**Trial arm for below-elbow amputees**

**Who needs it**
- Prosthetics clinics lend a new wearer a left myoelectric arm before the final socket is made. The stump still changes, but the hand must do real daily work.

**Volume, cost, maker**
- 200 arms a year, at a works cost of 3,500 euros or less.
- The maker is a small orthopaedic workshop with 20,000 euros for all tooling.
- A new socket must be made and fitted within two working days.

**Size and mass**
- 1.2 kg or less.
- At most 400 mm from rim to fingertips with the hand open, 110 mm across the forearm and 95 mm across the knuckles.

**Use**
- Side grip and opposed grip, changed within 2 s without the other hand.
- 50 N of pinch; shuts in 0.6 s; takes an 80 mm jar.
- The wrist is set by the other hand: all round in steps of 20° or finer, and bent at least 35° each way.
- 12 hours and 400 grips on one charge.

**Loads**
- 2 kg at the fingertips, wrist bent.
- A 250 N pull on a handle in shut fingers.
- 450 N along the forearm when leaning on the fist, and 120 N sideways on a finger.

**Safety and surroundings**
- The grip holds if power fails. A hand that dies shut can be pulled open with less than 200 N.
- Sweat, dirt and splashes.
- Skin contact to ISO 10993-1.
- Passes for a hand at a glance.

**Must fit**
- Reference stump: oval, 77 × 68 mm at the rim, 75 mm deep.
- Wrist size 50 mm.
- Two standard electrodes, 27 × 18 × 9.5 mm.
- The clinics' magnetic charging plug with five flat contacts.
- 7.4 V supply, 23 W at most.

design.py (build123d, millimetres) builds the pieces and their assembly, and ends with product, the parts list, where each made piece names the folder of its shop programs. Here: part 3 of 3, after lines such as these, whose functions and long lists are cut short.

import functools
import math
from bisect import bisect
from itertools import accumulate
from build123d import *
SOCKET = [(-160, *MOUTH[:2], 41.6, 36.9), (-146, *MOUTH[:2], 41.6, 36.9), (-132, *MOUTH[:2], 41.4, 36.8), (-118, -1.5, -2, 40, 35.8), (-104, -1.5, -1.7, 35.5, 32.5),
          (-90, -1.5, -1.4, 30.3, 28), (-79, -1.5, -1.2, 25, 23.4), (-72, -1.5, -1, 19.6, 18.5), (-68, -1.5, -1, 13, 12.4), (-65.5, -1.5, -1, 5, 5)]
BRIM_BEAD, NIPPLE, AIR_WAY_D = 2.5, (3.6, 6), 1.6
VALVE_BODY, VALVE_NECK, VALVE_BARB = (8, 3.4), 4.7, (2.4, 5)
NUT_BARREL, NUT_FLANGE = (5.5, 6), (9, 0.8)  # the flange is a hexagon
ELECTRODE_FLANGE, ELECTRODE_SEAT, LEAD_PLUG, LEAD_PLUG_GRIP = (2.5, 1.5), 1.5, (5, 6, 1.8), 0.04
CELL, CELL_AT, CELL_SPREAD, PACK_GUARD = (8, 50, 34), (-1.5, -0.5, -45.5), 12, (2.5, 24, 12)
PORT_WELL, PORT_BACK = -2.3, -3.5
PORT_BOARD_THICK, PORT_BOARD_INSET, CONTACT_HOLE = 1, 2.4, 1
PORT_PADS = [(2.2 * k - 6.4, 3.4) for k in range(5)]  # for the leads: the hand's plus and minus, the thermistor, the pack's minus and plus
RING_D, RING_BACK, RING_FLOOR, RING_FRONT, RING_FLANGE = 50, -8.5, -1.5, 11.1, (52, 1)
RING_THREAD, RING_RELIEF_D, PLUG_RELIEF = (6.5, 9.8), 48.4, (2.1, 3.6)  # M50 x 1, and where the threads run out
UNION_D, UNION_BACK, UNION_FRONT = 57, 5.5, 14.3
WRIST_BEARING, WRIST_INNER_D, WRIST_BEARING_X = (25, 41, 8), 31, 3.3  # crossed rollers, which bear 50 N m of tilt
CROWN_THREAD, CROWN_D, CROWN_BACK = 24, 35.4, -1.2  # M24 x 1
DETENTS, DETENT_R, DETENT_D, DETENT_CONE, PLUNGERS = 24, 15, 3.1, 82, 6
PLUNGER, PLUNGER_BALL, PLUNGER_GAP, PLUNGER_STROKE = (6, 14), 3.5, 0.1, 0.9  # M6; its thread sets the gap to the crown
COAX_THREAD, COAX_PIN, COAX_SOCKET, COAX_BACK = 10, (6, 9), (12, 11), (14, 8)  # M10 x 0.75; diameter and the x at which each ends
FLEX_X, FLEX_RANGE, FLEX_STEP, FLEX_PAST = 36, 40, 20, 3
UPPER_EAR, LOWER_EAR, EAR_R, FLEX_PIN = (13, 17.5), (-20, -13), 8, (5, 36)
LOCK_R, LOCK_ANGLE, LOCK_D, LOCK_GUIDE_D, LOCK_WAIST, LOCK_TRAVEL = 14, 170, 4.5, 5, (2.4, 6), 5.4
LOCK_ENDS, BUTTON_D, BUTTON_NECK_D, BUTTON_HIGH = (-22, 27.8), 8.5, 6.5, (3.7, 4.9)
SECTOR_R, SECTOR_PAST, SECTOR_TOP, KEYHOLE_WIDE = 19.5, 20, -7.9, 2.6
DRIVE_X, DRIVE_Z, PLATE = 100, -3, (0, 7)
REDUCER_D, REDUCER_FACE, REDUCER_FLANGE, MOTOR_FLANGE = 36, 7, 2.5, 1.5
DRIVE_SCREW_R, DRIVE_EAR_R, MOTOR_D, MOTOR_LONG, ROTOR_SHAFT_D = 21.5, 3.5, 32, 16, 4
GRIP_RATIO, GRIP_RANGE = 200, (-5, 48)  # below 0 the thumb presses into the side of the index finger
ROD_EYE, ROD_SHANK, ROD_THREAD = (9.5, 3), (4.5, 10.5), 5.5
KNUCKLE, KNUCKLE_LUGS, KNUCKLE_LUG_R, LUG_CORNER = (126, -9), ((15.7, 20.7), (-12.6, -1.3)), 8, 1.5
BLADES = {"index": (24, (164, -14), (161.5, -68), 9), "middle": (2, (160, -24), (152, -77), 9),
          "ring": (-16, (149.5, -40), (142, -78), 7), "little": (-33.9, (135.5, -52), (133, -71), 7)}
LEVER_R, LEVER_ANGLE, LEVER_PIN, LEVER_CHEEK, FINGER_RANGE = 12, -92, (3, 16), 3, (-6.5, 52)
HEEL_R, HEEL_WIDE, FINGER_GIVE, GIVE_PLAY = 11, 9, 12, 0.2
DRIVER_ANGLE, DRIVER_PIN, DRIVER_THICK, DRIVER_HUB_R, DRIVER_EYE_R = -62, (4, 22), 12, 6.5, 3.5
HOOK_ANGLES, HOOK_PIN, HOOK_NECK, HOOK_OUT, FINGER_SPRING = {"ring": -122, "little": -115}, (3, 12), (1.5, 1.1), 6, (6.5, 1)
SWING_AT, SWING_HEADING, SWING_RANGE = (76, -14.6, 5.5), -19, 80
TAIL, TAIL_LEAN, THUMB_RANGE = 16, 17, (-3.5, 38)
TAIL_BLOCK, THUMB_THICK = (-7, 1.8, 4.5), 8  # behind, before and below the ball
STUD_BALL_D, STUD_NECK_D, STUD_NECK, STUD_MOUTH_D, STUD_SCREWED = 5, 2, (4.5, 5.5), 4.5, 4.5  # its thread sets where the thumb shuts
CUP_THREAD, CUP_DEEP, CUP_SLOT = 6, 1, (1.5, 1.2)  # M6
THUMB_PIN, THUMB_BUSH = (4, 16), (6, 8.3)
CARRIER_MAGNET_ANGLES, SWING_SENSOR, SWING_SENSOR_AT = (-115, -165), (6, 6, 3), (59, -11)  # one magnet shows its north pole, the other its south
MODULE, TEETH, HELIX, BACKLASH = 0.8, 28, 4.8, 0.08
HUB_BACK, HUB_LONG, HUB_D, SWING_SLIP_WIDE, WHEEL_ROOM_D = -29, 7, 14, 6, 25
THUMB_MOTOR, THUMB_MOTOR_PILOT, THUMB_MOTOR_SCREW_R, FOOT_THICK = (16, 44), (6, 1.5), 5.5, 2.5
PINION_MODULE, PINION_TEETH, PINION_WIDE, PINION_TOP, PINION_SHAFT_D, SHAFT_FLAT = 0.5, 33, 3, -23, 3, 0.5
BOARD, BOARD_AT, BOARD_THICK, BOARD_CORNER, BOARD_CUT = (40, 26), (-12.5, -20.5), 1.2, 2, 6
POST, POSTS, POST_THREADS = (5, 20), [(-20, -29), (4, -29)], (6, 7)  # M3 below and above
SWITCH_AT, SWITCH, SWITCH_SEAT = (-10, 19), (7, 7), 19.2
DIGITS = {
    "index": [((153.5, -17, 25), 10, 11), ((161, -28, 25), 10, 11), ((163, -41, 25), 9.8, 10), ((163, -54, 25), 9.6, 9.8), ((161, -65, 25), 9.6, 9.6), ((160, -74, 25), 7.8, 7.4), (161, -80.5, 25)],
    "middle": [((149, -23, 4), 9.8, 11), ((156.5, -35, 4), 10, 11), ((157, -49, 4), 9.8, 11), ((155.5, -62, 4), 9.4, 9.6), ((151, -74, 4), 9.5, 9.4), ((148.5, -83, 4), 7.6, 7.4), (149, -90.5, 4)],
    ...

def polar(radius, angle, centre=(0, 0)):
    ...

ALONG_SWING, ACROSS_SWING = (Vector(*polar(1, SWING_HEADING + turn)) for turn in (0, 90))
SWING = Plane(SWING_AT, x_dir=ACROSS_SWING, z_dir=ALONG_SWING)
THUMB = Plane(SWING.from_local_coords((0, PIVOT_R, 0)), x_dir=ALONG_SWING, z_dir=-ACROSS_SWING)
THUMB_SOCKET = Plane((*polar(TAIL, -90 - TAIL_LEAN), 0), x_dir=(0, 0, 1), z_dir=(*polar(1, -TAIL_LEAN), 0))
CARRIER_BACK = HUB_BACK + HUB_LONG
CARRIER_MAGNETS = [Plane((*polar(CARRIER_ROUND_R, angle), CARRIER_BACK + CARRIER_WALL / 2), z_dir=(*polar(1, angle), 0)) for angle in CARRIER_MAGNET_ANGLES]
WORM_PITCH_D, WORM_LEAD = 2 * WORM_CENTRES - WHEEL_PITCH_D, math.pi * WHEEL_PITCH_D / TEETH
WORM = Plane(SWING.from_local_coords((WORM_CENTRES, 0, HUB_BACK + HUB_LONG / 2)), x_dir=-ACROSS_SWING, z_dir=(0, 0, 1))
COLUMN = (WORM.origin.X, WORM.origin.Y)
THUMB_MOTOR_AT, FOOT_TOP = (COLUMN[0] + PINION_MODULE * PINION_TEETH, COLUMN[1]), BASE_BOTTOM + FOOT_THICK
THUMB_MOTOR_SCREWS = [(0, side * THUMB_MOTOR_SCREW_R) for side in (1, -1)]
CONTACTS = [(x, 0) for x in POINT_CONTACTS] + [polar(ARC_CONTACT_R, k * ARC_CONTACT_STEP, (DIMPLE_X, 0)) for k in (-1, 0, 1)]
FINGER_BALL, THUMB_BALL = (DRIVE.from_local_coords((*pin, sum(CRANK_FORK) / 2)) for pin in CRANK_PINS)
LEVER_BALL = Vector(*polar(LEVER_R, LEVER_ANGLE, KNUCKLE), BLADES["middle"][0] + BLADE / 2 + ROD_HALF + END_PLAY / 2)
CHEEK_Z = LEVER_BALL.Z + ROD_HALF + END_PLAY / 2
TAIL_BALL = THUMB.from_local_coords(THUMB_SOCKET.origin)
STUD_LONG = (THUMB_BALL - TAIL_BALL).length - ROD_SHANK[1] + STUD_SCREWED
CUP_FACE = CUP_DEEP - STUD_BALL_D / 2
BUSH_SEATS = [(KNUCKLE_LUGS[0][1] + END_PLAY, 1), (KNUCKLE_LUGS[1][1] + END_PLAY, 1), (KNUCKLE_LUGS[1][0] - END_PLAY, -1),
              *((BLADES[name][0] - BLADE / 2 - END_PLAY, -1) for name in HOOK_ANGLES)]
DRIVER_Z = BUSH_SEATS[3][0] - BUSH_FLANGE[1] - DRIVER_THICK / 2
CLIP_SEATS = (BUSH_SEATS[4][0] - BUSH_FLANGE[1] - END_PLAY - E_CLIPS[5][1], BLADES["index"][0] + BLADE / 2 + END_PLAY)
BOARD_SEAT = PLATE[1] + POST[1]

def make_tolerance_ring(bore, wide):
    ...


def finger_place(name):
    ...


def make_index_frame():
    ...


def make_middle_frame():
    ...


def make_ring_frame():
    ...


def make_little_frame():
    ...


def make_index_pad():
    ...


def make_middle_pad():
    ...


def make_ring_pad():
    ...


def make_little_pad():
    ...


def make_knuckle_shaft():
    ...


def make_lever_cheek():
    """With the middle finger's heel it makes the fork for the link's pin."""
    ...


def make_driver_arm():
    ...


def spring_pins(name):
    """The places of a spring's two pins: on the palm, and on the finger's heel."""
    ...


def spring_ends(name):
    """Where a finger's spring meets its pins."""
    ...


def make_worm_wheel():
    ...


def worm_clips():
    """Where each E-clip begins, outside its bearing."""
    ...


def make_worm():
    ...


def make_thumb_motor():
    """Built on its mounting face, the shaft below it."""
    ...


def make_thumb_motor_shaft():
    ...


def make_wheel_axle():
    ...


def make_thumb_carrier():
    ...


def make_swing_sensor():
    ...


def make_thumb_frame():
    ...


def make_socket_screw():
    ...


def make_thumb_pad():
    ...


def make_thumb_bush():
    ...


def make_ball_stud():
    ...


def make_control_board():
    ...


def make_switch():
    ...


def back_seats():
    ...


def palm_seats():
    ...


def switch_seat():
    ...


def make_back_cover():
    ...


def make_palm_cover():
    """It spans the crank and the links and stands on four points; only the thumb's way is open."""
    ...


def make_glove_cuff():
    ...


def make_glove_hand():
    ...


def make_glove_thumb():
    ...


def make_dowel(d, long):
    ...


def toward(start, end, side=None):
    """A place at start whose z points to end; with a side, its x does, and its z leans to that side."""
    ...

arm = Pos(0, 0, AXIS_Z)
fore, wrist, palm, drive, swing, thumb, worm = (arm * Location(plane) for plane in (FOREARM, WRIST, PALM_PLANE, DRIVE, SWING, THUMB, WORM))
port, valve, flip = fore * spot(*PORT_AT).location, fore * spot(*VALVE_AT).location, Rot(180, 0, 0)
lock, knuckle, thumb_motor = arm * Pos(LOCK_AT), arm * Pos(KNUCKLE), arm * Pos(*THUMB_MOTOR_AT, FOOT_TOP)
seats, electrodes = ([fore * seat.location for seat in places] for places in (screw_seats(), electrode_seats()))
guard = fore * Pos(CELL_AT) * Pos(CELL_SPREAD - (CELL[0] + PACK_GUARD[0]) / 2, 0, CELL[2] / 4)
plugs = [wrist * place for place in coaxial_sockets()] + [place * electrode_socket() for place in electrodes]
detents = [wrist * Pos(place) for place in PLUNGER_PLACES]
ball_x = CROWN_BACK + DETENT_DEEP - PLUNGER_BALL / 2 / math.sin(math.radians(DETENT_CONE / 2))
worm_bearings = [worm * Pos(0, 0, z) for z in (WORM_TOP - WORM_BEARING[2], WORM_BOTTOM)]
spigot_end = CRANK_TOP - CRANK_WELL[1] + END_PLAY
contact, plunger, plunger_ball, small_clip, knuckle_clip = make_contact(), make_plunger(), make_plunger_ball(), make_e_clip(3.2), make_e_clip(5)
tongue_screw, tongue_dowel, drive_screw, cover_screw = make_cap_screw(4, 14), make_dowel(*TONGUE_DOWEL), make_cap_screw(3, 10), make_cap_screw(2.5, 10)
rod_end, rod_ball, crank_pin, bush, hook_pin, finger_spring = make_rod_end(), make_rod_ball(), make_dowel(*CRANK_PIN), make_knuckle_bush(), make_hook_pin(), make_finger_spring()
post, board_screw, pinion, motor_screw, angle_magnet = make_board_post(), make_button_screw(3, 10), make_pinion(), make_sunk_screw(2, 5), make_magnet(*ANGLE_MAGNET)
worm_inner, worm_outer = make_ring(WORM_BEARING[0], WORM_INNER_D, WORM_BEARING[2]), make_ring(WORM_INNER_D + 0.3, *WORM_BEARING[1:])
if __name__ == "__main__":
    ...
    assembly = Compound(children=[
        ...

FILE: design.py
        arm * toward(TAIL_BALL, THUMB_BALL) * make_ball_stud(),  # Ball stud-1
        knuckle * make_knuckle_shaft(),  # Knuckle shaft-1
        *[knuckle * Pos(0, 0, z) * Rot(90 - 90 * side, 0, 0) * bush for z, side in BUSH_SEATS],  # Knuckle bush
        knuckle * Pos(0, 0, CHEEK_Z) * make_lever_cheek(),  # Lever cheek-1
        knuckle * Pos(*polar(LEVER_R, LEVER_ANGLE), CHEEK_Z + LEVER_CHEEK - LEVER_PIN[1]) * make_dowel(*LEVER_PIN),  # Lever pin-1
        knuckle * Pos(0, 0, DRIVER_Z) * make_driver_arm(),  # Driver arm-1
        *[knuckle * Pos(0, 0, z + 0.025) * Rot(0, 0, 180) * knuckle_clip for z in CLIP_SEATS],  # Knuckle clip
        arm * finger_place("index") * make_index_frame(),  # Index frame-1
        arm * finger_place("middle") * make_middle_frame(),  # Middle frame-1
        arm * finger_place("ring") * make_ring_frame(),  # Ring frame-1
        arm * finger_place("little") * make_little_frame(),  # Little frame-1
        arm * finger_place("index") * make_index_pad(),  # Index pad-1
        arm * finger_place("middle") * make_middle_pad(),  # Middle pad-1
        arm * finger_place("ring") * make_ring_pad(),  # Ring pad-1
        arm * finger_place("little") * make_little_pad(),  # Little pad-1
        knuckle * Pos(*polar(HEEL_R, DRIVER_ANGLE), DRIVER_Z - DRIVER_PIN[1] / 2) * make_dowel(*DRIVER_PIN),  # Driver pin-1
        *[arm * spring_pins(name)[1] * hook_pin for name in HOOK_ANGLES],  # Hook pin
        *[arm * spring_pins(name)[0] * hook_pin for name in HOOK_ANGLES],  # Anchor pin
        *[arm * toward(*spring_ends(name)) * finger_spring for name in HOOK_ANGLES],  # Finger spring
        worm * make_worm(),  # Worm-1
        *[place * worm_inner for place in worm_bearings],  # Worm bearing inner
        *[place * worm_outer for place in worm_bearings],  # Worm bearing outer
        *[worm * Pos(0, 0, z) * small_clip for z in worm_clips()],  # Worm clip
        *[arm * Pos(*place, PINION_TOP - PINION_WIDE) * pinion for place in (COLUMN, THUMB_MOTOR_AT)],  # Pinion
        thumb_motor * make_thumb_motor(),  # Thumb motor-1
        thumb_motor * make_thumb_motor_shaft(),  # Thumb motor shaft-1
        *[thumb_motor * Pos(*place, 0.1 - FOOT_THICK) * flip * motor_screw for place in THUMB_MOTOR_SCREWS],  # Motor screw
        swing * make_worm_wheel(),  # Worm wheel-1
        swing * Pos(0, 0, HUB_BACK + (HUB_LONG - SWING_SLIP_WIDE) / 2) * make_tolerance_ring(HUB_D, SWING_SLIP_WIDE),  # Swing clutch ring-1
        swing * make_wheel_axle(),  # Wheel axle-1
        swing * make_thumb_carrier(),  # Thumb carrier-1
        arm * Pos(*SWING_SENSOR_AT, SECTOR_TOP) * make_swing_sensor(),  # Swing sensor-1
        thumb * Pos(0, 0, -THUMB_PIN[1] / 2) * make_dowel(*THUMB_PIN),  # Thumb pin-1
        thumb * make_thumb_frame(),  # Thumb frame-1
        thumb * make_thumb_bush(),  # Thumb bush-1
        thumb * THUMB_SOCKET.location * make_socket_screw(),  # Socket screw-1
        thumb * make_thumb_pad(),  # Thumb pad-1
        *[palm * Pos(*place, PLATE[1]) * post for place in POSTS],  # Board post
        palm * Pos(*BOARD_AT, BOARD_SEAT) * make_control_board(),  # Control board-1
        arm * make_back_cover(),  # Back cover-1
        *[arm * seat.location * cover_screw for seat in back_seats()],  # Cover screw
        arm * switch_seat().location * make_switch(),  # Off switch-1
        arm * make_palm_cover(),  # Palm cover-1
        *[arm * seat.location * board_screw for seat in palm_seats()],  # Board screw
        arm * make_glove_cuff(),  # Glove cuff-1
        arm * make_glove_hand(),  # Glove hand-1
        arm * make_glove_thumb(),  # Glove thumb-1
    ])

    def at(point, frame=arm):
        return [round(v, 3) for v in (frame * Pos(point)).position]

    def way(vector, frame=arm):
        return [round(v, 4) for v in ((frame * Pos(vector)).position - frame.position).normalized()]

    def copies(name, count=2):
        return [f"{name}-{k + 1}" for k in range(count)]

    def made(name, material, finish, **more):
        return {name: {"folder": name.lower().replace(" ", "_"), "material": material, "finish": finish, **more}}

    def thread(male, d, pitch, start, end, x=0, y=0):
        return {"male": male, "d": d, "pitch": pitch, "from": [x, y, start], "to": [x, y, end]}

    def hinge(name, on, moves, point, axis, span=None, **more):
        return {"name": name, "type": "hinge", "on": on, "moves": moves, "at": at(point), "axis": way(axis), **({"range": span} if span else {}), **more}

    def put(names, side, travel=30, frame=arm, **more):
        return {"put": [names] if isinstance(names, str) else names, "from": way(side, frame), "travel": travel, **more}

    def first(*names):
        return {"put": list(names)}

    def padded(digit):
        return first(f"{digit} frame-1"), put(f"{digit} pad-1", X if digit == "Thumb" else PALMAR, 80)

    def group(name, *steps):
        return {"group": name, "steps": list(steps)}

    def cable(d, colour, *stations):
        """Each station: body, frame, place and heading."""
        return {"d": d, "finish": f"{colour} rubber", "through": [[body, at(place, frame), way(heading, frame)] for body, frame, place, heading in stations]}

    X, Y, Z, BACK, PALMAR, BELOW = (1, 0, 0), (0, 1, 0), (0, 0, 1), (-1, 0, 0), (0, -1, 0), (0, 0, -1)
    AL, AL_STRONG, STEEL, BRONZE = "aluminium 6061-T6", "aluminium 7075-T6", "alloy steel 42CrMo4", "phosphor bronze"
    SKIN, PAD = "#aa724a rubber", "#e3d9cc rubber"
    REDUCER = "compound planetary reducer 36 mm 200:1 with roller backstop, drives 8 N m, holds 16 N m"
    GRIP_MOTOR = "flat brushless motor 32 mm 7.4 V 15 W with Hall sensors"
    SWING_MOTOR = "DC planetary gear motor 16 mm 7.4 V 5 W 19:1, 3 mm shaft with flat"
    SLIP_RING = "coaxial wrist slip ring, 4 bands, 5 A, with keyed sockets"
    ROD = "rod end M3 with flared ball, high misalignment, 2 kN"
    PLUNGER_NAME = "ball plunger M6 x 14, stainless, strong spring, 28 to 40 N"
    ROLLERS = "sealed crossed-roller bearing 25 x 41 x 8"
    SPRING_PIN = {"bought": "grooved spring anchor pin with neck, DIN 1469 C 3 x 12", "material": "steel", "finish": "steel", "grams": 0.6}
    wide_open, balls = GRIP_RANGE[1], range(1, PLUNGERS + 1)
    stud, socket = THUMB_BALL - TAIL_BALL, (THUMB.location * THUMB_SOCKET.location).z_axis.direction
    board, port_pins = palm * Pos(*BOARD_AT, BOARD_SEAT), [(*pad, PORT_BACK - PORT_BOARD_THICK) for pad in PORT_PADS]
    cell_faces = [CELL_AT[0] + side * (CELL_SPREAD - CELL[0] / 2) for side in (1, -1)]
    guard_face, plug_end = -PACK_GUARD[0] / 2, LEAD_PLUG[1] / 2

    product = {
        "name": "Below-elbow myoelectric arm on a printed trial socket",
        "yearly": 200,
        "pieces": {
            **made("Forearm shell", "PETG", "frosted translucent #dcdee1 plastic"),
            **made("Inner socket", "PETG", "milky #efefec plastic"),
            **made("Harness button", "stainless steel 304", "stainless steel"),
            **made("Port bezel", "resin", "#5c3f30 plastic"),
            **made("Port face", "resin", "#c2925a plastic"),
            **made("Port board", "FR4", "green plastic"),
            **made("Wrist ring", AL, "aluminium", threads=[thread(True, RING_D, 1, *RING_THREAD)]),
            **made("Union nut", AL_STRONG, "aluminium", threads=[thread(False, RING_D, 1, UNION_BACK, RING_THREAD[1])]),
            **made("Wrist plug", AL_STRONG, "aluminium", threads=[thread(True, CROWN_THREAD, 1, CROWN_BACK, PLUG_RELIEF[0])]),
            **made("Detent crown", "case-hardening steel 16MnCr5", "blackened steel", threads=[thread(False, CROWN_THREAD, 1, CROWN_BACK, WRIST_BEARING_X)]),
            **made("Foam ring", "foam", "dark grey foam"),
            **made("Lock pin", STEEL, "blackened steel"),
            **made("Lock button", AL, "aluminium"),
            **made("Lock spring", "stainless steel 304", "stainless steel"),
            **made("Hand base", AL_STRONG, "aluminium"),
            **made("Chassis", AL_STRONG, "aluminium"),
            **made("Crank", AL_STRONG, "aluminium"),
            **made("Ball stud", STEEL, "blackened steel", threads=[thread(True, 3, 0.5, STUD_LONG - STUD_SCREWED - 1, STUD_LONG)]),
            **made("Knuckle shaft", STEEL, "blackened steel"),
            **made("Knuckle bush", BRONZE, "bronze"),
            **made("Driver arm", AL_STRONG, "aluminium"),
            **made("Lever cheek", AL_STRONG, "aluminium"),
            **{name: piece for digit in DIGITS for name, piece in made(f"{digit.title()} frame", AL_STRONG, "aluminium").items()},
            **{name: piece for digit in DIGITS for name, piece in made(f"{digit.title()} pad", "silicone", PAD).items()},
            **made("Finger spring", "spring steel", "steel"),
            **made("Worm", STEEL, "blackened steel"),
            **made("Worm wheel", BRONZE, "bronze"),
            **made("Pinion", STEEL, "blackened steel"),
            **made("Wheel axle", STEEL, "blackened steel"),
            **made("Thumb carrier", AL_STRONG, "aluminium"),
            **made("Thumb bush", BRONZE, "bronze"),
            **made("Socket screw", BRONZE, "bronze", threads=[thread(True, CUP_THREAD, 1, TAIL_BLOCK[0], CUP_FACE)]),
            **made("Control board", "FR4", "green plastic"),
            **made("Back cover", "PETG", "white plastic"),
            **made("Palm cover", "PETG", "white plastic"),
            **made("Glove cuff", "silicone", SKIN),
            **made("Glove hand", "silicone", SKIN),
            **made("Glove thumb", "silicone", SKIN),
            "Rim screw": {"bought": "ISO7380 M4x6", "finish": "stainless steel"},
            "Harness screw": {"bought": "ISO7380 M4x10", "finish": "stainless steel"},
            "Rim nut": {"bought": "closed sleeve nut M4 with thin hexagon head, stainless", "material": "stainless steel", "finish": "stainless steel", "grams": 0.9,
                        "threads": [thread(False, 4, 0.7, 0, NUT_BARREL[1])]},
            "Socket valve": {"bought": "one-way tube valve for suction sockets, with release button", "material": "stainless steel", "finish": "steel", "grams": 1.5},
            "Electrode": {"bought": "myoelectric electrode for suction sockets, with amplifier and sealing flange, 27 x 18 x 9.5, 7.4 V 1 mA", "material": "ABS", "finish": "light grey plastic", "grams": 5},
            "Lead plug": {"bought": "keyed plug for prosthetic leads, 3 ways, 5 A", "material": "PA6", "finish": "black plastic", "grams": 0.1},
            "Cell": {"bought": "lithium polymer cell 3.7 V 1150 mAh 50 x 34 x 8", "finish": "grey plastic", "grams": 25},
            "Pack guard": {"bought": "protection and balancing module for two lithium cells, 7.4 V 5 A, with thermistor", "finish": "green plastic", "grams": 1.5},
            "Port contact": {"bought": "gold-plated target contact 1.6 mm", "material": "brass", "finish": "gold", "grams": 0.1},
            "Port magnet": {"bought": "MAGNET 5x2"},
            "Coaxial plug": {"bought": SLIP_RING, "finish": "black plastic", "grams": 4, "threads": [thread(True, COAX_THREAD, 0.75, RING_BACK, RING_FLOOR)]},
            "Coaxial socket": {"bought": SLIP_RING, "finish": "black plastic", "grams": 4},
            "Plunger": {"bought": PLUNGER_NAME, "material": "stainless steel", "finish": "stainless steel", "grams": 1.8, "threads": [thread(True, PLUNGER[0], 1, -PLUNGER[1], 0)]},
            "Plunger ball": {"bought": PLUNGER_NAME, "material": "stainless steel", "finish": "stainless steel", "grams": 0.2},
            "Wrist bearing outer": {"bought": ROLLERS, "material": "bearing steel 100Cr6", "finish": "steel", "grams": 33},
            "Wrist bearing inner": {"bought": ROLLERS, "material": "bearing steel 100Cr6", "finish": "steel", "grams": 16},
            "Wrist seal": {"bought": "ORING 34.4x1"},
            "Nut seal": {"bought": "ORING 48.7x1"},
            "Lock clip": {"bought": "DIN6799 3.2"},
            "Flexion pin": {"bought": "ISO2338 5x36"},
            "Tongue screw": {"bought": "ISO4762 M4x14"},
            "Tongue dowel": {"bought": "ISO2338 4x14"},
            "Reducer housing": {"bought": REDUCER, "material": "steel", "finish": "steel", "grams": 46},
            "Reducer input": {"bought": REDUCER, "material": "steel", "finish": "steel", "grams": 4},
            "Reducer output": {"bought": REDUCER, "material": "steel", "finish": "steel", "grams": 40, "threads": [thread(False, 4, 0.7, spigot_end - 9, spigot_end)]},
            "Grip stator": {"bought": GRIP_MOTOR, "material": "steel", "finish": "black paint", "grams": 27},
            "Grip rotor": {"bought": GRIP_MOTOR, "material": "steel", "finish": "steel", "grams": 19},
            "Drive screw": {"bought": "ISO4762 M3x10"},
            "Grip clutch ring": {"bought": "tolerance ring for 26 mm, torque limiter, slips at 12 N m", "material": "stainless spring steel 301", "finish": "stainless steel", "grams": 0.8},
            "Crank washer": {"bought": "ISO7089 M4"},
            "Crank screw": {"bought": "ISO7380 M4x8"},
            "Crank pin": {"bought": "hardened dowel pin ISO 8734 3 x 12", "material": "bearing steel 100Cr6", "finish": "steel", "grams": 0.7},
            "Lever pin": {"bought": "hardened dowel pin ISO 8734 3 x 16", "material": "bearing steel 100Cr6", "finish": "steel", "grams": 0.9},
            "Angle magnet": {"bought": "MAGNET 3x2"},
            "Rod end": {"bought": ROD, "material": "steel", "finish": "steel", "grams": 1.5,
                        "threads": [{"male": False, "d": 3, "pitch": 0.5, "from": [ROD_SHANK[1] - ROD_THREAD, 0, 0], "to": [ROD_SHANK[1], 0, 0]}]},
            "Rod ball": {"bought": ROD, "material": "steel", "finish": "chrome", "grams": 1.1},
            "Link stud": {"bought": "ROD M3x14"},
            "Knuckle clip": {"bought": "DIN6799 5"},
            "Driver pin": {"bought": "hardened dowel pin ISO 8734 4 x 22", "material": "bearing steel 100Cr6", "finish": "steel", "grams": 2.2},
            "Hook pin": SPRING_PIN,
            "Anchor pin": SPRING_PIN,
            "Worm bearing inner": {"bought": "BEARING 624"},
            "Worm bearing outer": {"bought": "BEARING 624"},
            "Worm clip": {"bought": "DIN6799 3.2"},
            "Thumb motor": {"bought": SWING_MOTOR, "material": "steel", "finish": "steel", "grams": 46, "threads": [thread(False, 2, 0.4, 0, 3.5, *place) for place in THUMB_MOTOR_SCREWS]},
            "Thumb motor shaft": {"bought": SWING_MOTOR, "material": "steel", "finish": "steel", "grams": 1},
            "Motor screw": {"bought": "countersunk screw ISO 7046 M2 x 5", "material": "steel", "finish": "steel", "grams": 0.15, "threads": [thread(True, 2, 0.4, -5, -1)]},
            "Swing clutch ring": {"bought": "tolerance ring for 14 mm, torque limiter, slips at 2.5 N m", "material": "stainless spring steel 301", "finish": "stainless steel", "grams": 0.5},
            "Swing sensor": {"bought": "potted Hall angle sensor, absolute, analogue output, 3.3 V 10 mA", "finish": "black plastic", "grams": 0.3},
            "Thumb pin": {"bought": "hardened dowel pin ISO 8734 4 x 16", "material": "bearing steel 100Cr6", "finish": "steel", "grams": 1.6},
            "Board post": {"bought": "hexagon spacer M3 x 20, male and female, steel", "material": "steel", "finish": "zinc steel", "grams": 3.3,
                           "threads": [thread(True, 3, 0.5, -POST_THREADS[0], 0), thread(False, 3, 0.5, POST[1] - POST_THREADS[1], POST[1])]},
            "Cover screw": {"bought": "ISO4762 M2.5x10"},
            "Board screw": {"bought": "ISO7380 M3x10"},
            "Off switch": {"bought": "sealed latching push switch 7 mm, 12 V 0.1 A", "finish": "black plastic", "grams": 1},
        },
        "bodies": {
            "forearm": ["Forearm shell-1"],
            **{f"detent {k}": [f"Plunger ball-{k}"] for k in balls},
            "wrist": ["Wrist plug-1", "Detent crown-1", "Wrist bearing inner-1", "Coaxial socket-1", "Wrist seal-1", "Foam ring-1", "Lock spring-1", "Glove cuff-1"],
            "lock": ["Lock pin-1", "Lock button-1", "Lock clip-1"],
            "palm": ["Hand base-1", "Chassis-1", "Flexion pin-1", *copies("Tongue screw"), *copies("Tongue dowel"), "Reducer housing-1", "Grip stator-1", *copies("Drive screw", 4),
                     *copies("Anchor pin"), *copies("Finger spring"), *copies("Worm bearing outer"), "Thumb motor-1", *copies("Motor screw"), "Wheel axle-1", "Swing sensor-1",
                     *copies("Board post"), "Control board-1", "Back cover-1", *copies("Cover screw"), "Off switch-1", "Palm cover-1", *copies("Board screw"), "Glove hand-1", "Glove thumb-1"],
            "rotor": ["Grip rotor-1", "Reducer input-1"],
            "crank": ["Reducer output-1", "Grip clutch ring-1", "Crank-1", "Crank washer-1", "Crank screw-1", *copies("Crank pin"), "Angle magnet-1", "Rod ball-1", "Rod ball-3"],
            "finger link": [*copies("Rod end"), "Link stud-1"],
            "thumb link": ["Rod end-3", "Ball stud-1"],
            # Ring and little finger each have a hinge on their sleeve, and give by FINGER_GIVE against their spring when an object stops them.
            "fingers": ["Knuckle shaft-1", *(f"{name.title()} {part}-1" for name in BLADES for part in ("frame", "pad")), *copies("Knuckle bush", len(BUSH_SEATS)), "Driver arm-1", "Driver pin-1",
                        *copies("Hook pin"), *copies("Knuckle clip"), "Lever cheek-1", "Lever pin-1", "Rod ball-2"],
            "worm": ["Worm-1", *copies("Worm bearing inner"), *copies("Worm clip"), "Pinion-1"],
            "thumb drive": ["Thumb motor shaft-1", "Pinion-2"],
            "carrier": ["Thumb carrier-1", "Swing clutch ring-1", "Worm wheel-1", "Angle magnet-2", "Angle magnet-3", "Thumb pin-1"],
            "thumb": ["Thumb frame-1", "Thumb pad-1", "Thumb bush-1", "Socket screw-1"],
        },
        "joins": [
            ["Wrist ring-1", "Forearm shell-1", "glue"], ["Port bezel-1", "Forearm shell-1", "glue"], ["Socket valve-1", "Forearm shell-1", "glue"],
            ["Port face-1", "Port bezel-1", "glue"],  # the same resin seals round the contacts
            *([name, "Port board-1", "solder"] for name in copies("Port contact", len(CONTACTS))), ["Port board-1", "Port bezel-1", "glue"],
            *([name, "Forearm shell-1", "glue"] for name in copies("Cell")), ["Pack guard-1", "Cell-1", "glue"],  # double-sided tape, off which a cell peels
            *([name, "Inner socket-1", "glue"] for name in (*copies("Electrode"), *copies("Rim nut", 4))),  # sealed all round by a bead of silicone, which can be cut
            *([name, holder, "press"] for name, holder in zip(copies("Lead plug", 5), ["Coaxial plug-1"] * 3 + copies("Electrode"))),
            ["Coaxial socket-1", "Wrist plug-1", "glue"], ["Foam ring-1", "Wrist plug-1", "glue"], ["Lock button-1", "Lock pin-1", "press"],
            *([name, "Hand base-1", "press"] for name in ("Flexion pin-1", "Wheel axle-1", "Anchor pin-1")), ["Swing sensor-1", "Hand base-1", "glue"],
            *([name, "Chassis-1", "press"] for name in (*copies("Tongue dowel"), "Anchor pin-2")),
            *(["Grip clutch ring-1", name, "press"] for name in ("Reducer output-1", "Crank-1")), *([name, "Crank-1", "press"] for name in copies("Crank pin")),
            *(["Swing clutch ring-1", name, "press"] for name in ("Thumb carrier-1", "Worm wheel-1")), ["Thumb pin-1", "Thumb carrier-1", "press"], ["Thumb bush-1", "Thumb frame-1", "press"],
            ["Angle magnet-1", "Crank-1", "glue"], ["Angle magnet-2", "Thumb carrier-1", "glue"], ["Angle magnet-3", "Thumb carrier-1", "glue"],
            ["Pinion-1", "Worm-1", "glue"], ["Pinion-2", "Thumb motor shaft-1", "glue"],  # the flats drive, and retaining compound keeps the pinions on
            *(["Lever pin-1", name, "press"] for name in ("Middle frame-1", "Lever cheek-1")), ["Driver pin-1", "Driver arm-1", "press"],
            ["Hook pin-1", "Ring frame-1", "press"], ["Hook pin-2", "Little frame-1", "press"],
            *([f"{name.title()} pad-1", f"{name.title()} frame-1", "overmould"] for name in DIGITS),
            # Thread locker of medium strength, which a key undoes, on the threads that turn, shake or are set
            ["Link stud-1", "Rod end-1", "glue"], ["Link stud-1", "Rod end-2", "glue"], ["Ball stud-1", "Rod end-3", "glue"], ["Socket screw-1", "Thumb frame-1", "glue"],
            ["Crank screw-1", "Reducer output-1", "glue"], ["Detent crown-1", "Wrist plug-1", "glue"], *([f"Plunger-{k}", "Wrist ring-1", "glue"] for k in balls),
            *([name, "Chassis-1", "glue"] for name in (*copies("Tongue screw"), *copies("Drive screw", 4), *copies("Board post"))),
            *([name, "Thumb motor-1", "glue"] for name in copies("Motor screw")),
            ["Off switch-1", "Back cover-1", "glue"],
            ["Glove cuff-1", "Foam ring-1", "press"],  # the cuff is stretched on; it hugs the shell's end too, and slips there when the wrist turns
            ["Glove thumb-1", "Glove hand-1", "glue"],  # the cuff is bonded to both on the same kind of lap, across the wrist's bend
        ],
        "joints": [
            hinge("wrist turn", "forearm", "wrist", (WRIST_BEARING_X + WRIST_BEARING[2] / 2, 0, 0), X, holds_by=["Plunger ball-1", "Detent crown-1"]),  # all six balls hold
            *({"name": f"detent {k}", "type": "slide", "on": "forearm", "moves": f"detent {k}", "at": at((0, 0, ball_x), place), "axis": X, "range": [-PLUNGER_STROKE, 0]} for k, place in zip(balls, detents)),
            {"name": "wrist lock", "type": "slide", "on": "wrist", "moves": "lock", "at": at((0, 0, 0), lock), "axis": BELOW, "range": [0, LOCK_TRAVEL]},
            hinge("wrist bend", "wrist", "palm", (FLEX_X, 0, 0), Z, [-FLEX_RANGE - FLEX_PAST, FLEX_RANGE + FLEX_PAST], after={"wrist lock": LOCK_TRAVEL}, holds_by=["Lock pin-1", "Hand base-1"]),
            hinge("grip", "palm", "crank", (DRIVE_X, -REDUCER_FACE, DRIVE_Z), Y, GRIP_RANGE),
            hinge("grip rotor", "palm", "rotor", (DRIVE_X, MOTOR_LONG, DRIVE_Z), Y),
            hinge("knuckles", "palm", "fingers", (*KNUCKLE, 0), Z, FINGER_RANGE),
            hinge("thumb swing", "palm", "carrier", SWING.offset(CARRIER_BACK).origin, ALONG_SWING, [-1, SWING_RANGE], after={"grip": wide_open}),
            hinge("worm", "palm", "worm", WORM.origin, Z),
            hinge("thumb drive", "palm", "thumb drive", (*THUMB_MOTOR_AT, FOOT_TOP), Z),
            hinge("thumb opening", "carrier", "thumb", THUMB.origin, THUMB.z_dir, THUMB_RANGE),
            {"name": "finger link", "type": "ball", "on": "crank", "moves": "finger link", "at": at(FINGER_BALL), "axis": PALMAR},
            {"name": "thumb link", "type": "ball", "on": "crank", "moves": "thumb link", "at": at(THUMB_BALL), "axis": PALMAR},
        ],
        "loops": [{"type": "ball", "between": ["finger link", "fingers"], "at": at(LEVER_BALL), "axis": Z},
                  {"type": "ball", "between": ["thumb link", "thumb"], "at": at(TAIL_BALL), "axis": way(socket)}],
        "couples": [{"follows": "grip rotor", "drive": "grip", "ratio": GRIP_RATIO, "between": ["Reducer input-1", "Reducer output-1"], "unit": True},
                    {"follows": "worm", "drive": "thumb swing", "ratio": -TEETH, "between": ["Worm-1", "Worm wheel-1"]},
                    {"follows": "thumb drive", "drive": "worm", "ratio": -1, "between": ["Pinion-2", "Pinion-1"]}],
        "followers": [{"joint": f"detent {k}", "between": [f"Plunger ball-{k}", "Detent crown-1"], "toward": 1} for k in balls],
        "stops": [{"joint": "wrist lock", "at": 0, "between": ["Lock clip-1", "Wrist plug-1"]}, {"joint": "wrist lock", "at": LOCK_TRAVEL, "between": ["Lock button-1", "Wrist plug-1"]},
                  *({"joint": "wrist bend", "at": side * (FLEX_RANGE + FLEX_PAST), "between": ["Hand base-1", "Lock pin-1"]} for side in (-1, 1)),
                  *({"joint": "knuckles", "at": end, "between": ["Index frame-1", "Chassis-1"]} for end in FINGER_RANGE)],
        "springs": [{"copy": "Lock spring-1", "from": ["wrist", at((0, 0, UPPER_EAR[1]), lock)], "to": ["lock", at((0, 0, UPPER_EAR[1] + LOCK_TRAVEL + BUTTON_HIGH[0]), lock)]},
                    *({"copy": f"Finger spring-{k}", "from": ["palm", at(spring_ends(name)[0])], "to": ["fingers", at(spring_ends(name)[1])]} for k, name in enumerate(HOOK_ANGLES, 1))],
        # The glove stretches and folds over every joint of the hand. It resists the thumb's swing most, with about 0.6 N m.
        "slings": [["Glove cuff-1", "wrist", "palm"], ["Glove hand-1", "palm", "fingers"], ["Glove thumb-1", "palm", "thumb"]],
        # Grip: 20 and 55 mN m through 200:1 at 72%; the peak pinches with about 60 N between opposed tips, and with 70 N and more at the side, where the current limit sets it to 60 N.
        # Swing: 5.4 and 8 mN m (1 and 1.5 A) through 19:1 at 80%, the pinions at 95% and 28:1 at 38%.
        # Neither has a brake: the reducer's backstop and the self-locking worm hold without current
        "drives": [{"joint": "grip", "by": ["Grip stator-1", "Grip rotor-1"], "rated": 2.8, "peak": 7.9, "speed": 105, "brake": True},
                   {"joint": "thumb swing", "by": ["Thumb motor-1", "Thumb motor shaft-1"], "rated": 0.8, "peak": 1.2, "speed": 95, "brake": True}],
        "tools": [{"on": "Middle frame-1", "at": at((*BLADES["middle"][2], BLADES["middle"][0])), "payload_kg": 2}],
        # Supply: two cells in series, 7.4 V, through the pack guard, which balances them by their mid tap, and the port board's 4 A fuse; a charger on the port cuts the hand off.
        # 7.4 V, 3.1 A at the peak, as the motors run in turn and the control board caps the draw at 23 W: port board, slip ring, wrist lead (4 cores), socket J1 of the control board.
        # The off switch (J4, 2 leads) works a transistor that cuts this rail ahead of both drives and of the 3.3 V regulator (50 mA).
        # Grip motor, 3 A, and its Hall sensors: three half bridges, J2, 8 cores. The crank's angle: a sensor on the control board.
        # Thumb motor, 1.5 A: DRV8837, J3, 2 cores. The carrier's angle: swing sensor, J5, 3 cores.
        # A beeper on the control board tells of start-up, a change of grip and a low battery.
        # Electrodes, 7.4 V and 1 mA each: 3 cores to the slip ring, whose two signal bands reach the controller's inputs by J1.
        # The electrodes' leads and the valve's tube lie in loops, long enough to be plugged in with the socket drawn out.
        "cables": [
            cable(1.4, "red", ("forearm", fore, (cell_faces[0], 20, -56), BACK), ("forearm", guard, (guard_face, 10, -4), X)),
            cable(1.4, "blue", ("forearm", fore, (cell_faces[0], -20, -56), BACK), ("forearm", guard, (guard_face, -10, -4), X)),
            cable(1.4, "blue", ("forearm", fore, (cell_faces[1], -20, -36), X), ("forearm", guard, (guard_face, -10, -1), X)),
            cable(1.4, "black", ("forearm", fore, (cell_faces[1], -14, -33), X), ("forearm", guard, (guard_face, -10, 3), X)),
            *(cable(d, colour, ("forearm", guard, (0, 2 * k + 2, PACK_GUARD[2] / 2), Z), ("forearm", port, port_pins[k], Z)) for k, d, colour in ((2, 1, "white"), (3, 1.4, "black"), (4, 1.4, "red"))),
            *(cable(1.4, colour, ("forearm", port, port_pins[k], BELOW), ("forearm", fore, (2 * k - 4, 10, -26), (0, -1, 0)), ("forearm", plugs[0], (2.4 * k - 1.2, 0, plug_end), BELOW))
              for k, colour in enumerate(("red", "black"))),
            *(cable(1.6, "grey", ("forearm", plugs[3 + k], (0, 0, plug_end), Z), ("forearm", fore, (CELL_AT[0] + side * 22, -4 * side, -58), Z),
                    ("forearm", fore, (CELL_AT[0] + side * 22, -4 * side, -38), Z), ("forearm", fore, (CELL_AT[0] + side * 27, 0, -33), (side, side, 0)),
                    ("forearm", fore, (CELL_AT[0] + side * 30, 4 * side, -40), BELOW), ("forearm", fore, (CELL_AT[0] + side * 31, 4 * side, -60), BELOW),
                    ("forearm", fore, (CELL_AT[0] + side * 26, 4 * side, -66), (-side, 0, 0)), ("forearm", fore, (CELL_AT[0] + side * 19, 4 * side, -58), Z),
                    ("forearm", fore, (CELL_AT[0] + side * 19, 4 * side, -30), Z), ("forearm", plugs[1 + k], (0, 0, plug_end), BELOW)) for k, side in enumerate((1, -1))),
            cable(4, "clear", ("forearm", fore, (*SOCKET[-1][1:3], SOCKET[-1][0] + NIPPLE[1]), Z), ("forearm", fore, (-5, -8, -50), (0, -1, 0.3)), ("forearm", fore, (-5, -16, -41), Z),
                  ("forearm", fore, (-5, 2, -33), Y), ("forearm", fore, (-5, 24, -48), (0, 0.3, -1)), ("forearm", fore, (-11, 29, -72), (-0.3, 0.1, -1)),
                  ("forearm", valve, (VALVE_BODY[0] / 2 + VALVE_BARB[1], 0, -VALVE_NECK - VALVE_BODY[1] / 2), BACK)),
            cable(3, "black", ("wrist", arm, (COAX_SOCKET[1], 0, 0), X), ("wrist", arm, (24, -3, -4.5), (1, -0.3, -0.2)), ("palm", arm, (38, -9, -5.4), (0.6, -1, 0)),
                  ("palm", arm, (48, -21, -15), (0.8, -0.4, -0.7)), ("palm", board, (-BOARD[0] / 2, 1, -1), X)),
            cable(3, "black", ("palm", board, (4.5, -BOARD[1] / 2, -1), PALMAR), ("palm", arm, (92, -22, -41), (0, 1, -0.3)), ("palm", arm, (93, -2, -37), (0, 1, 0.6)),
                  ("palm", arm, (99, 3.3, -30), Z), ("palm", drive, (0, -MOTOR_D / 2 - 5, PLATE[0] - REDUCER_FLANGE - 0.8), Y)),
            cable(1.8, "black", ("palm", board, (-6, BOARD[1] / 2, -1), Y), ("palm", arm, (80, -19, -3.5), (-0.2, 1, 0)), ("palm", arm, (76.5, -8, -4), (-0.2, 1, 0.3)),
                  ("palm", arm, (75.5, -1.5, 6), Z), ("palm", thumb_motor, (0, -THUMB_MOTOR[0] / 2, THUMB_MOTOR[1] - 4), Y)),
            cable(1.6, "grey", ("palm", board, (-16, BOARD[1] / 2, BOARD_THICK + 1.5), Y), ("palm", arm, (71, -24, -4.5), Y), ("palm", arm, (69, -16.5, -6), (-0.4, 1, 0)),
                  ("palm", arm, (SWING_SENSOR_AT[0] + SWING_SENSOR[0] / 2, SWING_SENSOR_AT[1], SECTOR_TOP + SWING_SENSOR[2] / 2), BACK)),
            *(cable(0.8, colour, ("palm", board, (side - 9.5, BOARD[1] / 2, BOARD_THICK + 1.5), Y), ("palm", arm, (77.5 + side, -22, -2.5), (-0.2, 1, 0)), ("palm", arm, (73 + side, -7, -4.5), (0, 1, 0.3)),
                    ("palm", arm, (77.5 + side, -1.5, 2), (0.1, 0, 1)), ("palm", arm, (80 + side, 1.5, 18.5), (0.6, 0.5, 0.5)), ("palm", arm * switch_seat().location, (2 * side, 0, -SWITCH[1]), Z))
              for side, colour in ((-0.5, "red"), (0.5, "black"))),
        ],
        "order": [
            group("port", first("Port bezel-1"), put("Port magnet-1", Z, 10, port), put("Port face-1", Z, 10, port), put(copies("Port contact", len(CONTACTS)), Z, 10, port), put("Port board-1", BELOW, 10, port)),
            group("socket", first("Inner socket-1"), *(put(name, Z, 20, place) for name, place in zip(copies("Electrode"), electrodes)),
                  *(put(f"Lead plug-{k}", Z, 6, plugs[k - 1]) for k in (4, 5))),
            group("coupling", first("Wrist ring-1"), put("Coaxial plug-1", BACK), *(put([f"Plunger-{k}", f"Plunger ball-{k}"], BACK) for k in balls),
                  put(copies("Lead plug", 3), BACK, 6)),
            group("cell", first("Cell-1"), put("Pack guard-1", BACK, 10, fore)),
            group("index", *padded("Index")),
            group("ring finger", *padded("Ring"), put("Hook pin-1", BELOW, 10), put("Knuckle bush-4", BELOW, 10)),
            group("little", *padded("Little"), put("Hook pin-2", BELOW, 10), put("Knuckle bush-5", BELOW, 10)),
            group("driver", first("Driver arm-1"), put("Driver pin-1", Z, 25)),
            group("finger link", first("Rod end-1", "Rod ball-1"), put("Link stud-1", LEVER_BALL - FINGER_BALL, 10), put(["Rod end-2", "Rod ball-2"], LEVER_BALL - FINGER_BALL, 10)),
            group("middle", *padded("Middle"), put("Lever pin-1", Z, 15), put("@finger link", Z, 20), put("Lever cheek-1", Z, 10)),
            group("thumb", *padded("Thumb"), put("Thumb bush-1", Z, 12, thumb),
                  put("Ball stud-1", -socket, turn={"at": at(TAIL_BALL), "axis": way(stud.cross(socket)), "angle": round(stud.get_angle(socket), 1)}), put("Socket screw-1", -socket, 10),
                  put(["Rod end-3", "Rod ball-3"], stud, 10)),
            group("carrier", first("Thumb carrier-1"), *(put(f"Angle magnet-{k}", Z, 5, swing * seat.location) for k, seat in enumerate(CARRIER_MAGNETS, 2)),
                  put("Swing clutch ring-1", BELOW, 10, swing), put("Worm wheel-1", BELOW, 10, swing)),
            # Ring and crank are pressed on before the motor is fitted: an anvil pin through the input's bore backs the output, so its bearing takes none of the 1000 N
            group("reducer", first("Reducer housing-1", "Reducer input-1", "Reducer output-1"), put("Grip clutch ring-1", PALMAR), put("Crank-1", PALMAR),
                  put("Angle magnet-1", PALMAR), put("Crank washer-1", PALMAR), put("Crank screw-1", PALMAR)),
            group("back cover", first("Back cover-1"), put("Off switch-1", Y, 12)),
            group("lock", first("Lock pin-1"), put("Lock button-1", Z, 10)),
            group("plug", first("Wrist plug-1"), put("Coaxial socket-1", BACK), put("Wrist seal-1", BACK), put("Union nut-1", BACK), put("Nut seal-1", BACK, 10),
                  put(["Wrist bearing outer-1", "Wrist bearing inner-1"], BACK), put("Detent crown-1", BACK), put("Foam ring-1", X, 40)),
            group("base", first("Hand base-1"), put("Anchor pin-1", PALMAR, 10), put(["Worm bearing outer-1", "Worm bearing inner-1"], Z, 10),
                  put("@carrier", ALONG_SWING, 40), put("Wheel axle-1", ALONG_SWING, 40), put("Swing sensor-1", PALMAR, 10), put("Worm-1", BELOW, 50, lead=round(WORM_LEAD, 3), at=at(WORM.origin)),
                  put(["Worm bearing outer-2", "Worm bearing inner-2"], BELOW, 15), put(copies("Worm clip"), BACK, 6, worm), put("Pinion-1", BELOW, 6),
                  put(["Thumb motor-1", "Thumb motor shaft-1"], Z, 50), put(copies("Motor screw"), BELOW, 8), put("Pinion-2", BELOW, 6)),
            group("hand", first("Chassis-1"), put("Anchor pin-2", PALMAR, 10), put("Knuckle bush-1", Z, 6), put("Knuckle bush-2", Z, 6), put("Knuckle bush-3", BELOW, 6),
                  # The crank passes through the reducer's seat
                  put("@reducer", Y), put(["Grip stator-1", "Grip rotor-1"], Y), put(copies("Drive screw", 4), Y),
                  # The middle finger slides in between its two sleeves; the shaft then takes the other pieces one by one
                  put("@middle", X, 40), put("Knuckle shaft-1", Z, 70), put("@index", Z, 20), put("Knuckle clip-2", X, 12),
                  put("@ring finger", BELOW), put("@driver", BELOW), put("@little", BELOW), put("Knuckle clip-1", X, 12),
                  put("@base", BACK, 60), put(copies("Tongue dowel"), PALMAR), put(copies("Tongue screw"), PALMAR),
                  put("@thumb", Z, 50), put("Thumb pin-1", BELOW, 20, thumb), put(copies("Crank pin"), PALMAR),
                  put("Finger spring-1", (0, -1, -0.3)), put("Finger spring-2", PALMAR), put(copies("Board post"), PALMAR), put("Control board-1", PALMAR),
                  put("@plug", BACK), put("Flexion pin-1", Z, 40), put("Lock spring-1", Z, 15), put("@lock", Z, 55), put("Lock clip-1", BACK, 3),
                  put("@back cover", Y, 50), put(copies("Cover screw"), Y), put("Palm cover-1", PALMAR, 50), put(copies("Board screw"), PALMAR)),
            first("Forearm shell-1"), put("@port", Z, 15, port), put("Socket valve-1", BELOW, 10, valve), put("@cell", BACK, 140), put("Cell-2", BACK, 140), put("@coupling", X, 40),
            put("@socket", BACK, 100), *(put(name, BELOW, 12, seat) for name, seat in zip(copies("Rim nut", 4), seats)), *(put(name, Z, 12, seat) for name, seat in zip(copies("Rim screw"), seats[::2])),
            *(put(name, Z, 12, seat) for part in ("button", "screw") for name, seat in zip(copies(f"Harness {part}"), seats[1::2])),
            put("@hand", X, 40),  # the union nut is turned home by hand
            put("Glove cuff-1", X, 200), put("Glove hand-1", X, 200), put("Glove thumb-1", X, 200),  # bonded first, and rolled on as one
        ],
        "show": [{"move": {"grip": wide_open - 2}, "seconds": 0.7}, {"move": {"thumb swing": SWING_RANGE - 2}, "seconds": 0.9}, {"move": {"grip": 9}, "seconds": 0.6},
                 {"move": {"wrist turn": -90}, "seconds": 0.9}, {"move": {"wrist lock": LOCK_TRAVEL}, "seconds": 0.2}, {"move": {"wrist bend": FLEX_RANGE}, "seconds": 0.6},
                 {"move": {"wrist bend": 0, "wrist turn": 0, "grip": wide_open - 2}, "seconds": 0.9}, {"move": {"wrist lock": 0, "thumb swing": 0}, "seconds": 0.9}, {"move": {"grip": 0}, "seconds": 0.6}],
        "carries": [{"on": ["Index frame-1", "Middle frame-1"], "newtons": 250, "way": X}],
        "spec": {"grams": 1100, "volts": 7.4, "watts": 23,
                 "work": [{"drive": "grip", "by": "motor", "out": "knuckles", "travel": FINGER_RANGE[1] - FINGER_RANGE[0], "newtons": 4750, "rated": 7900}],
                 "loads": [{"on": "Middle frame-1", "newtons": newtons, "way": side, "at": at((*BLADES["middle"][1], BLADES["middle"][0]))} for newtons, side in ((450, BACK), (120, BELOW))]},
        "stands": False,
        "mounted": ["Inner socket-1"],
    }
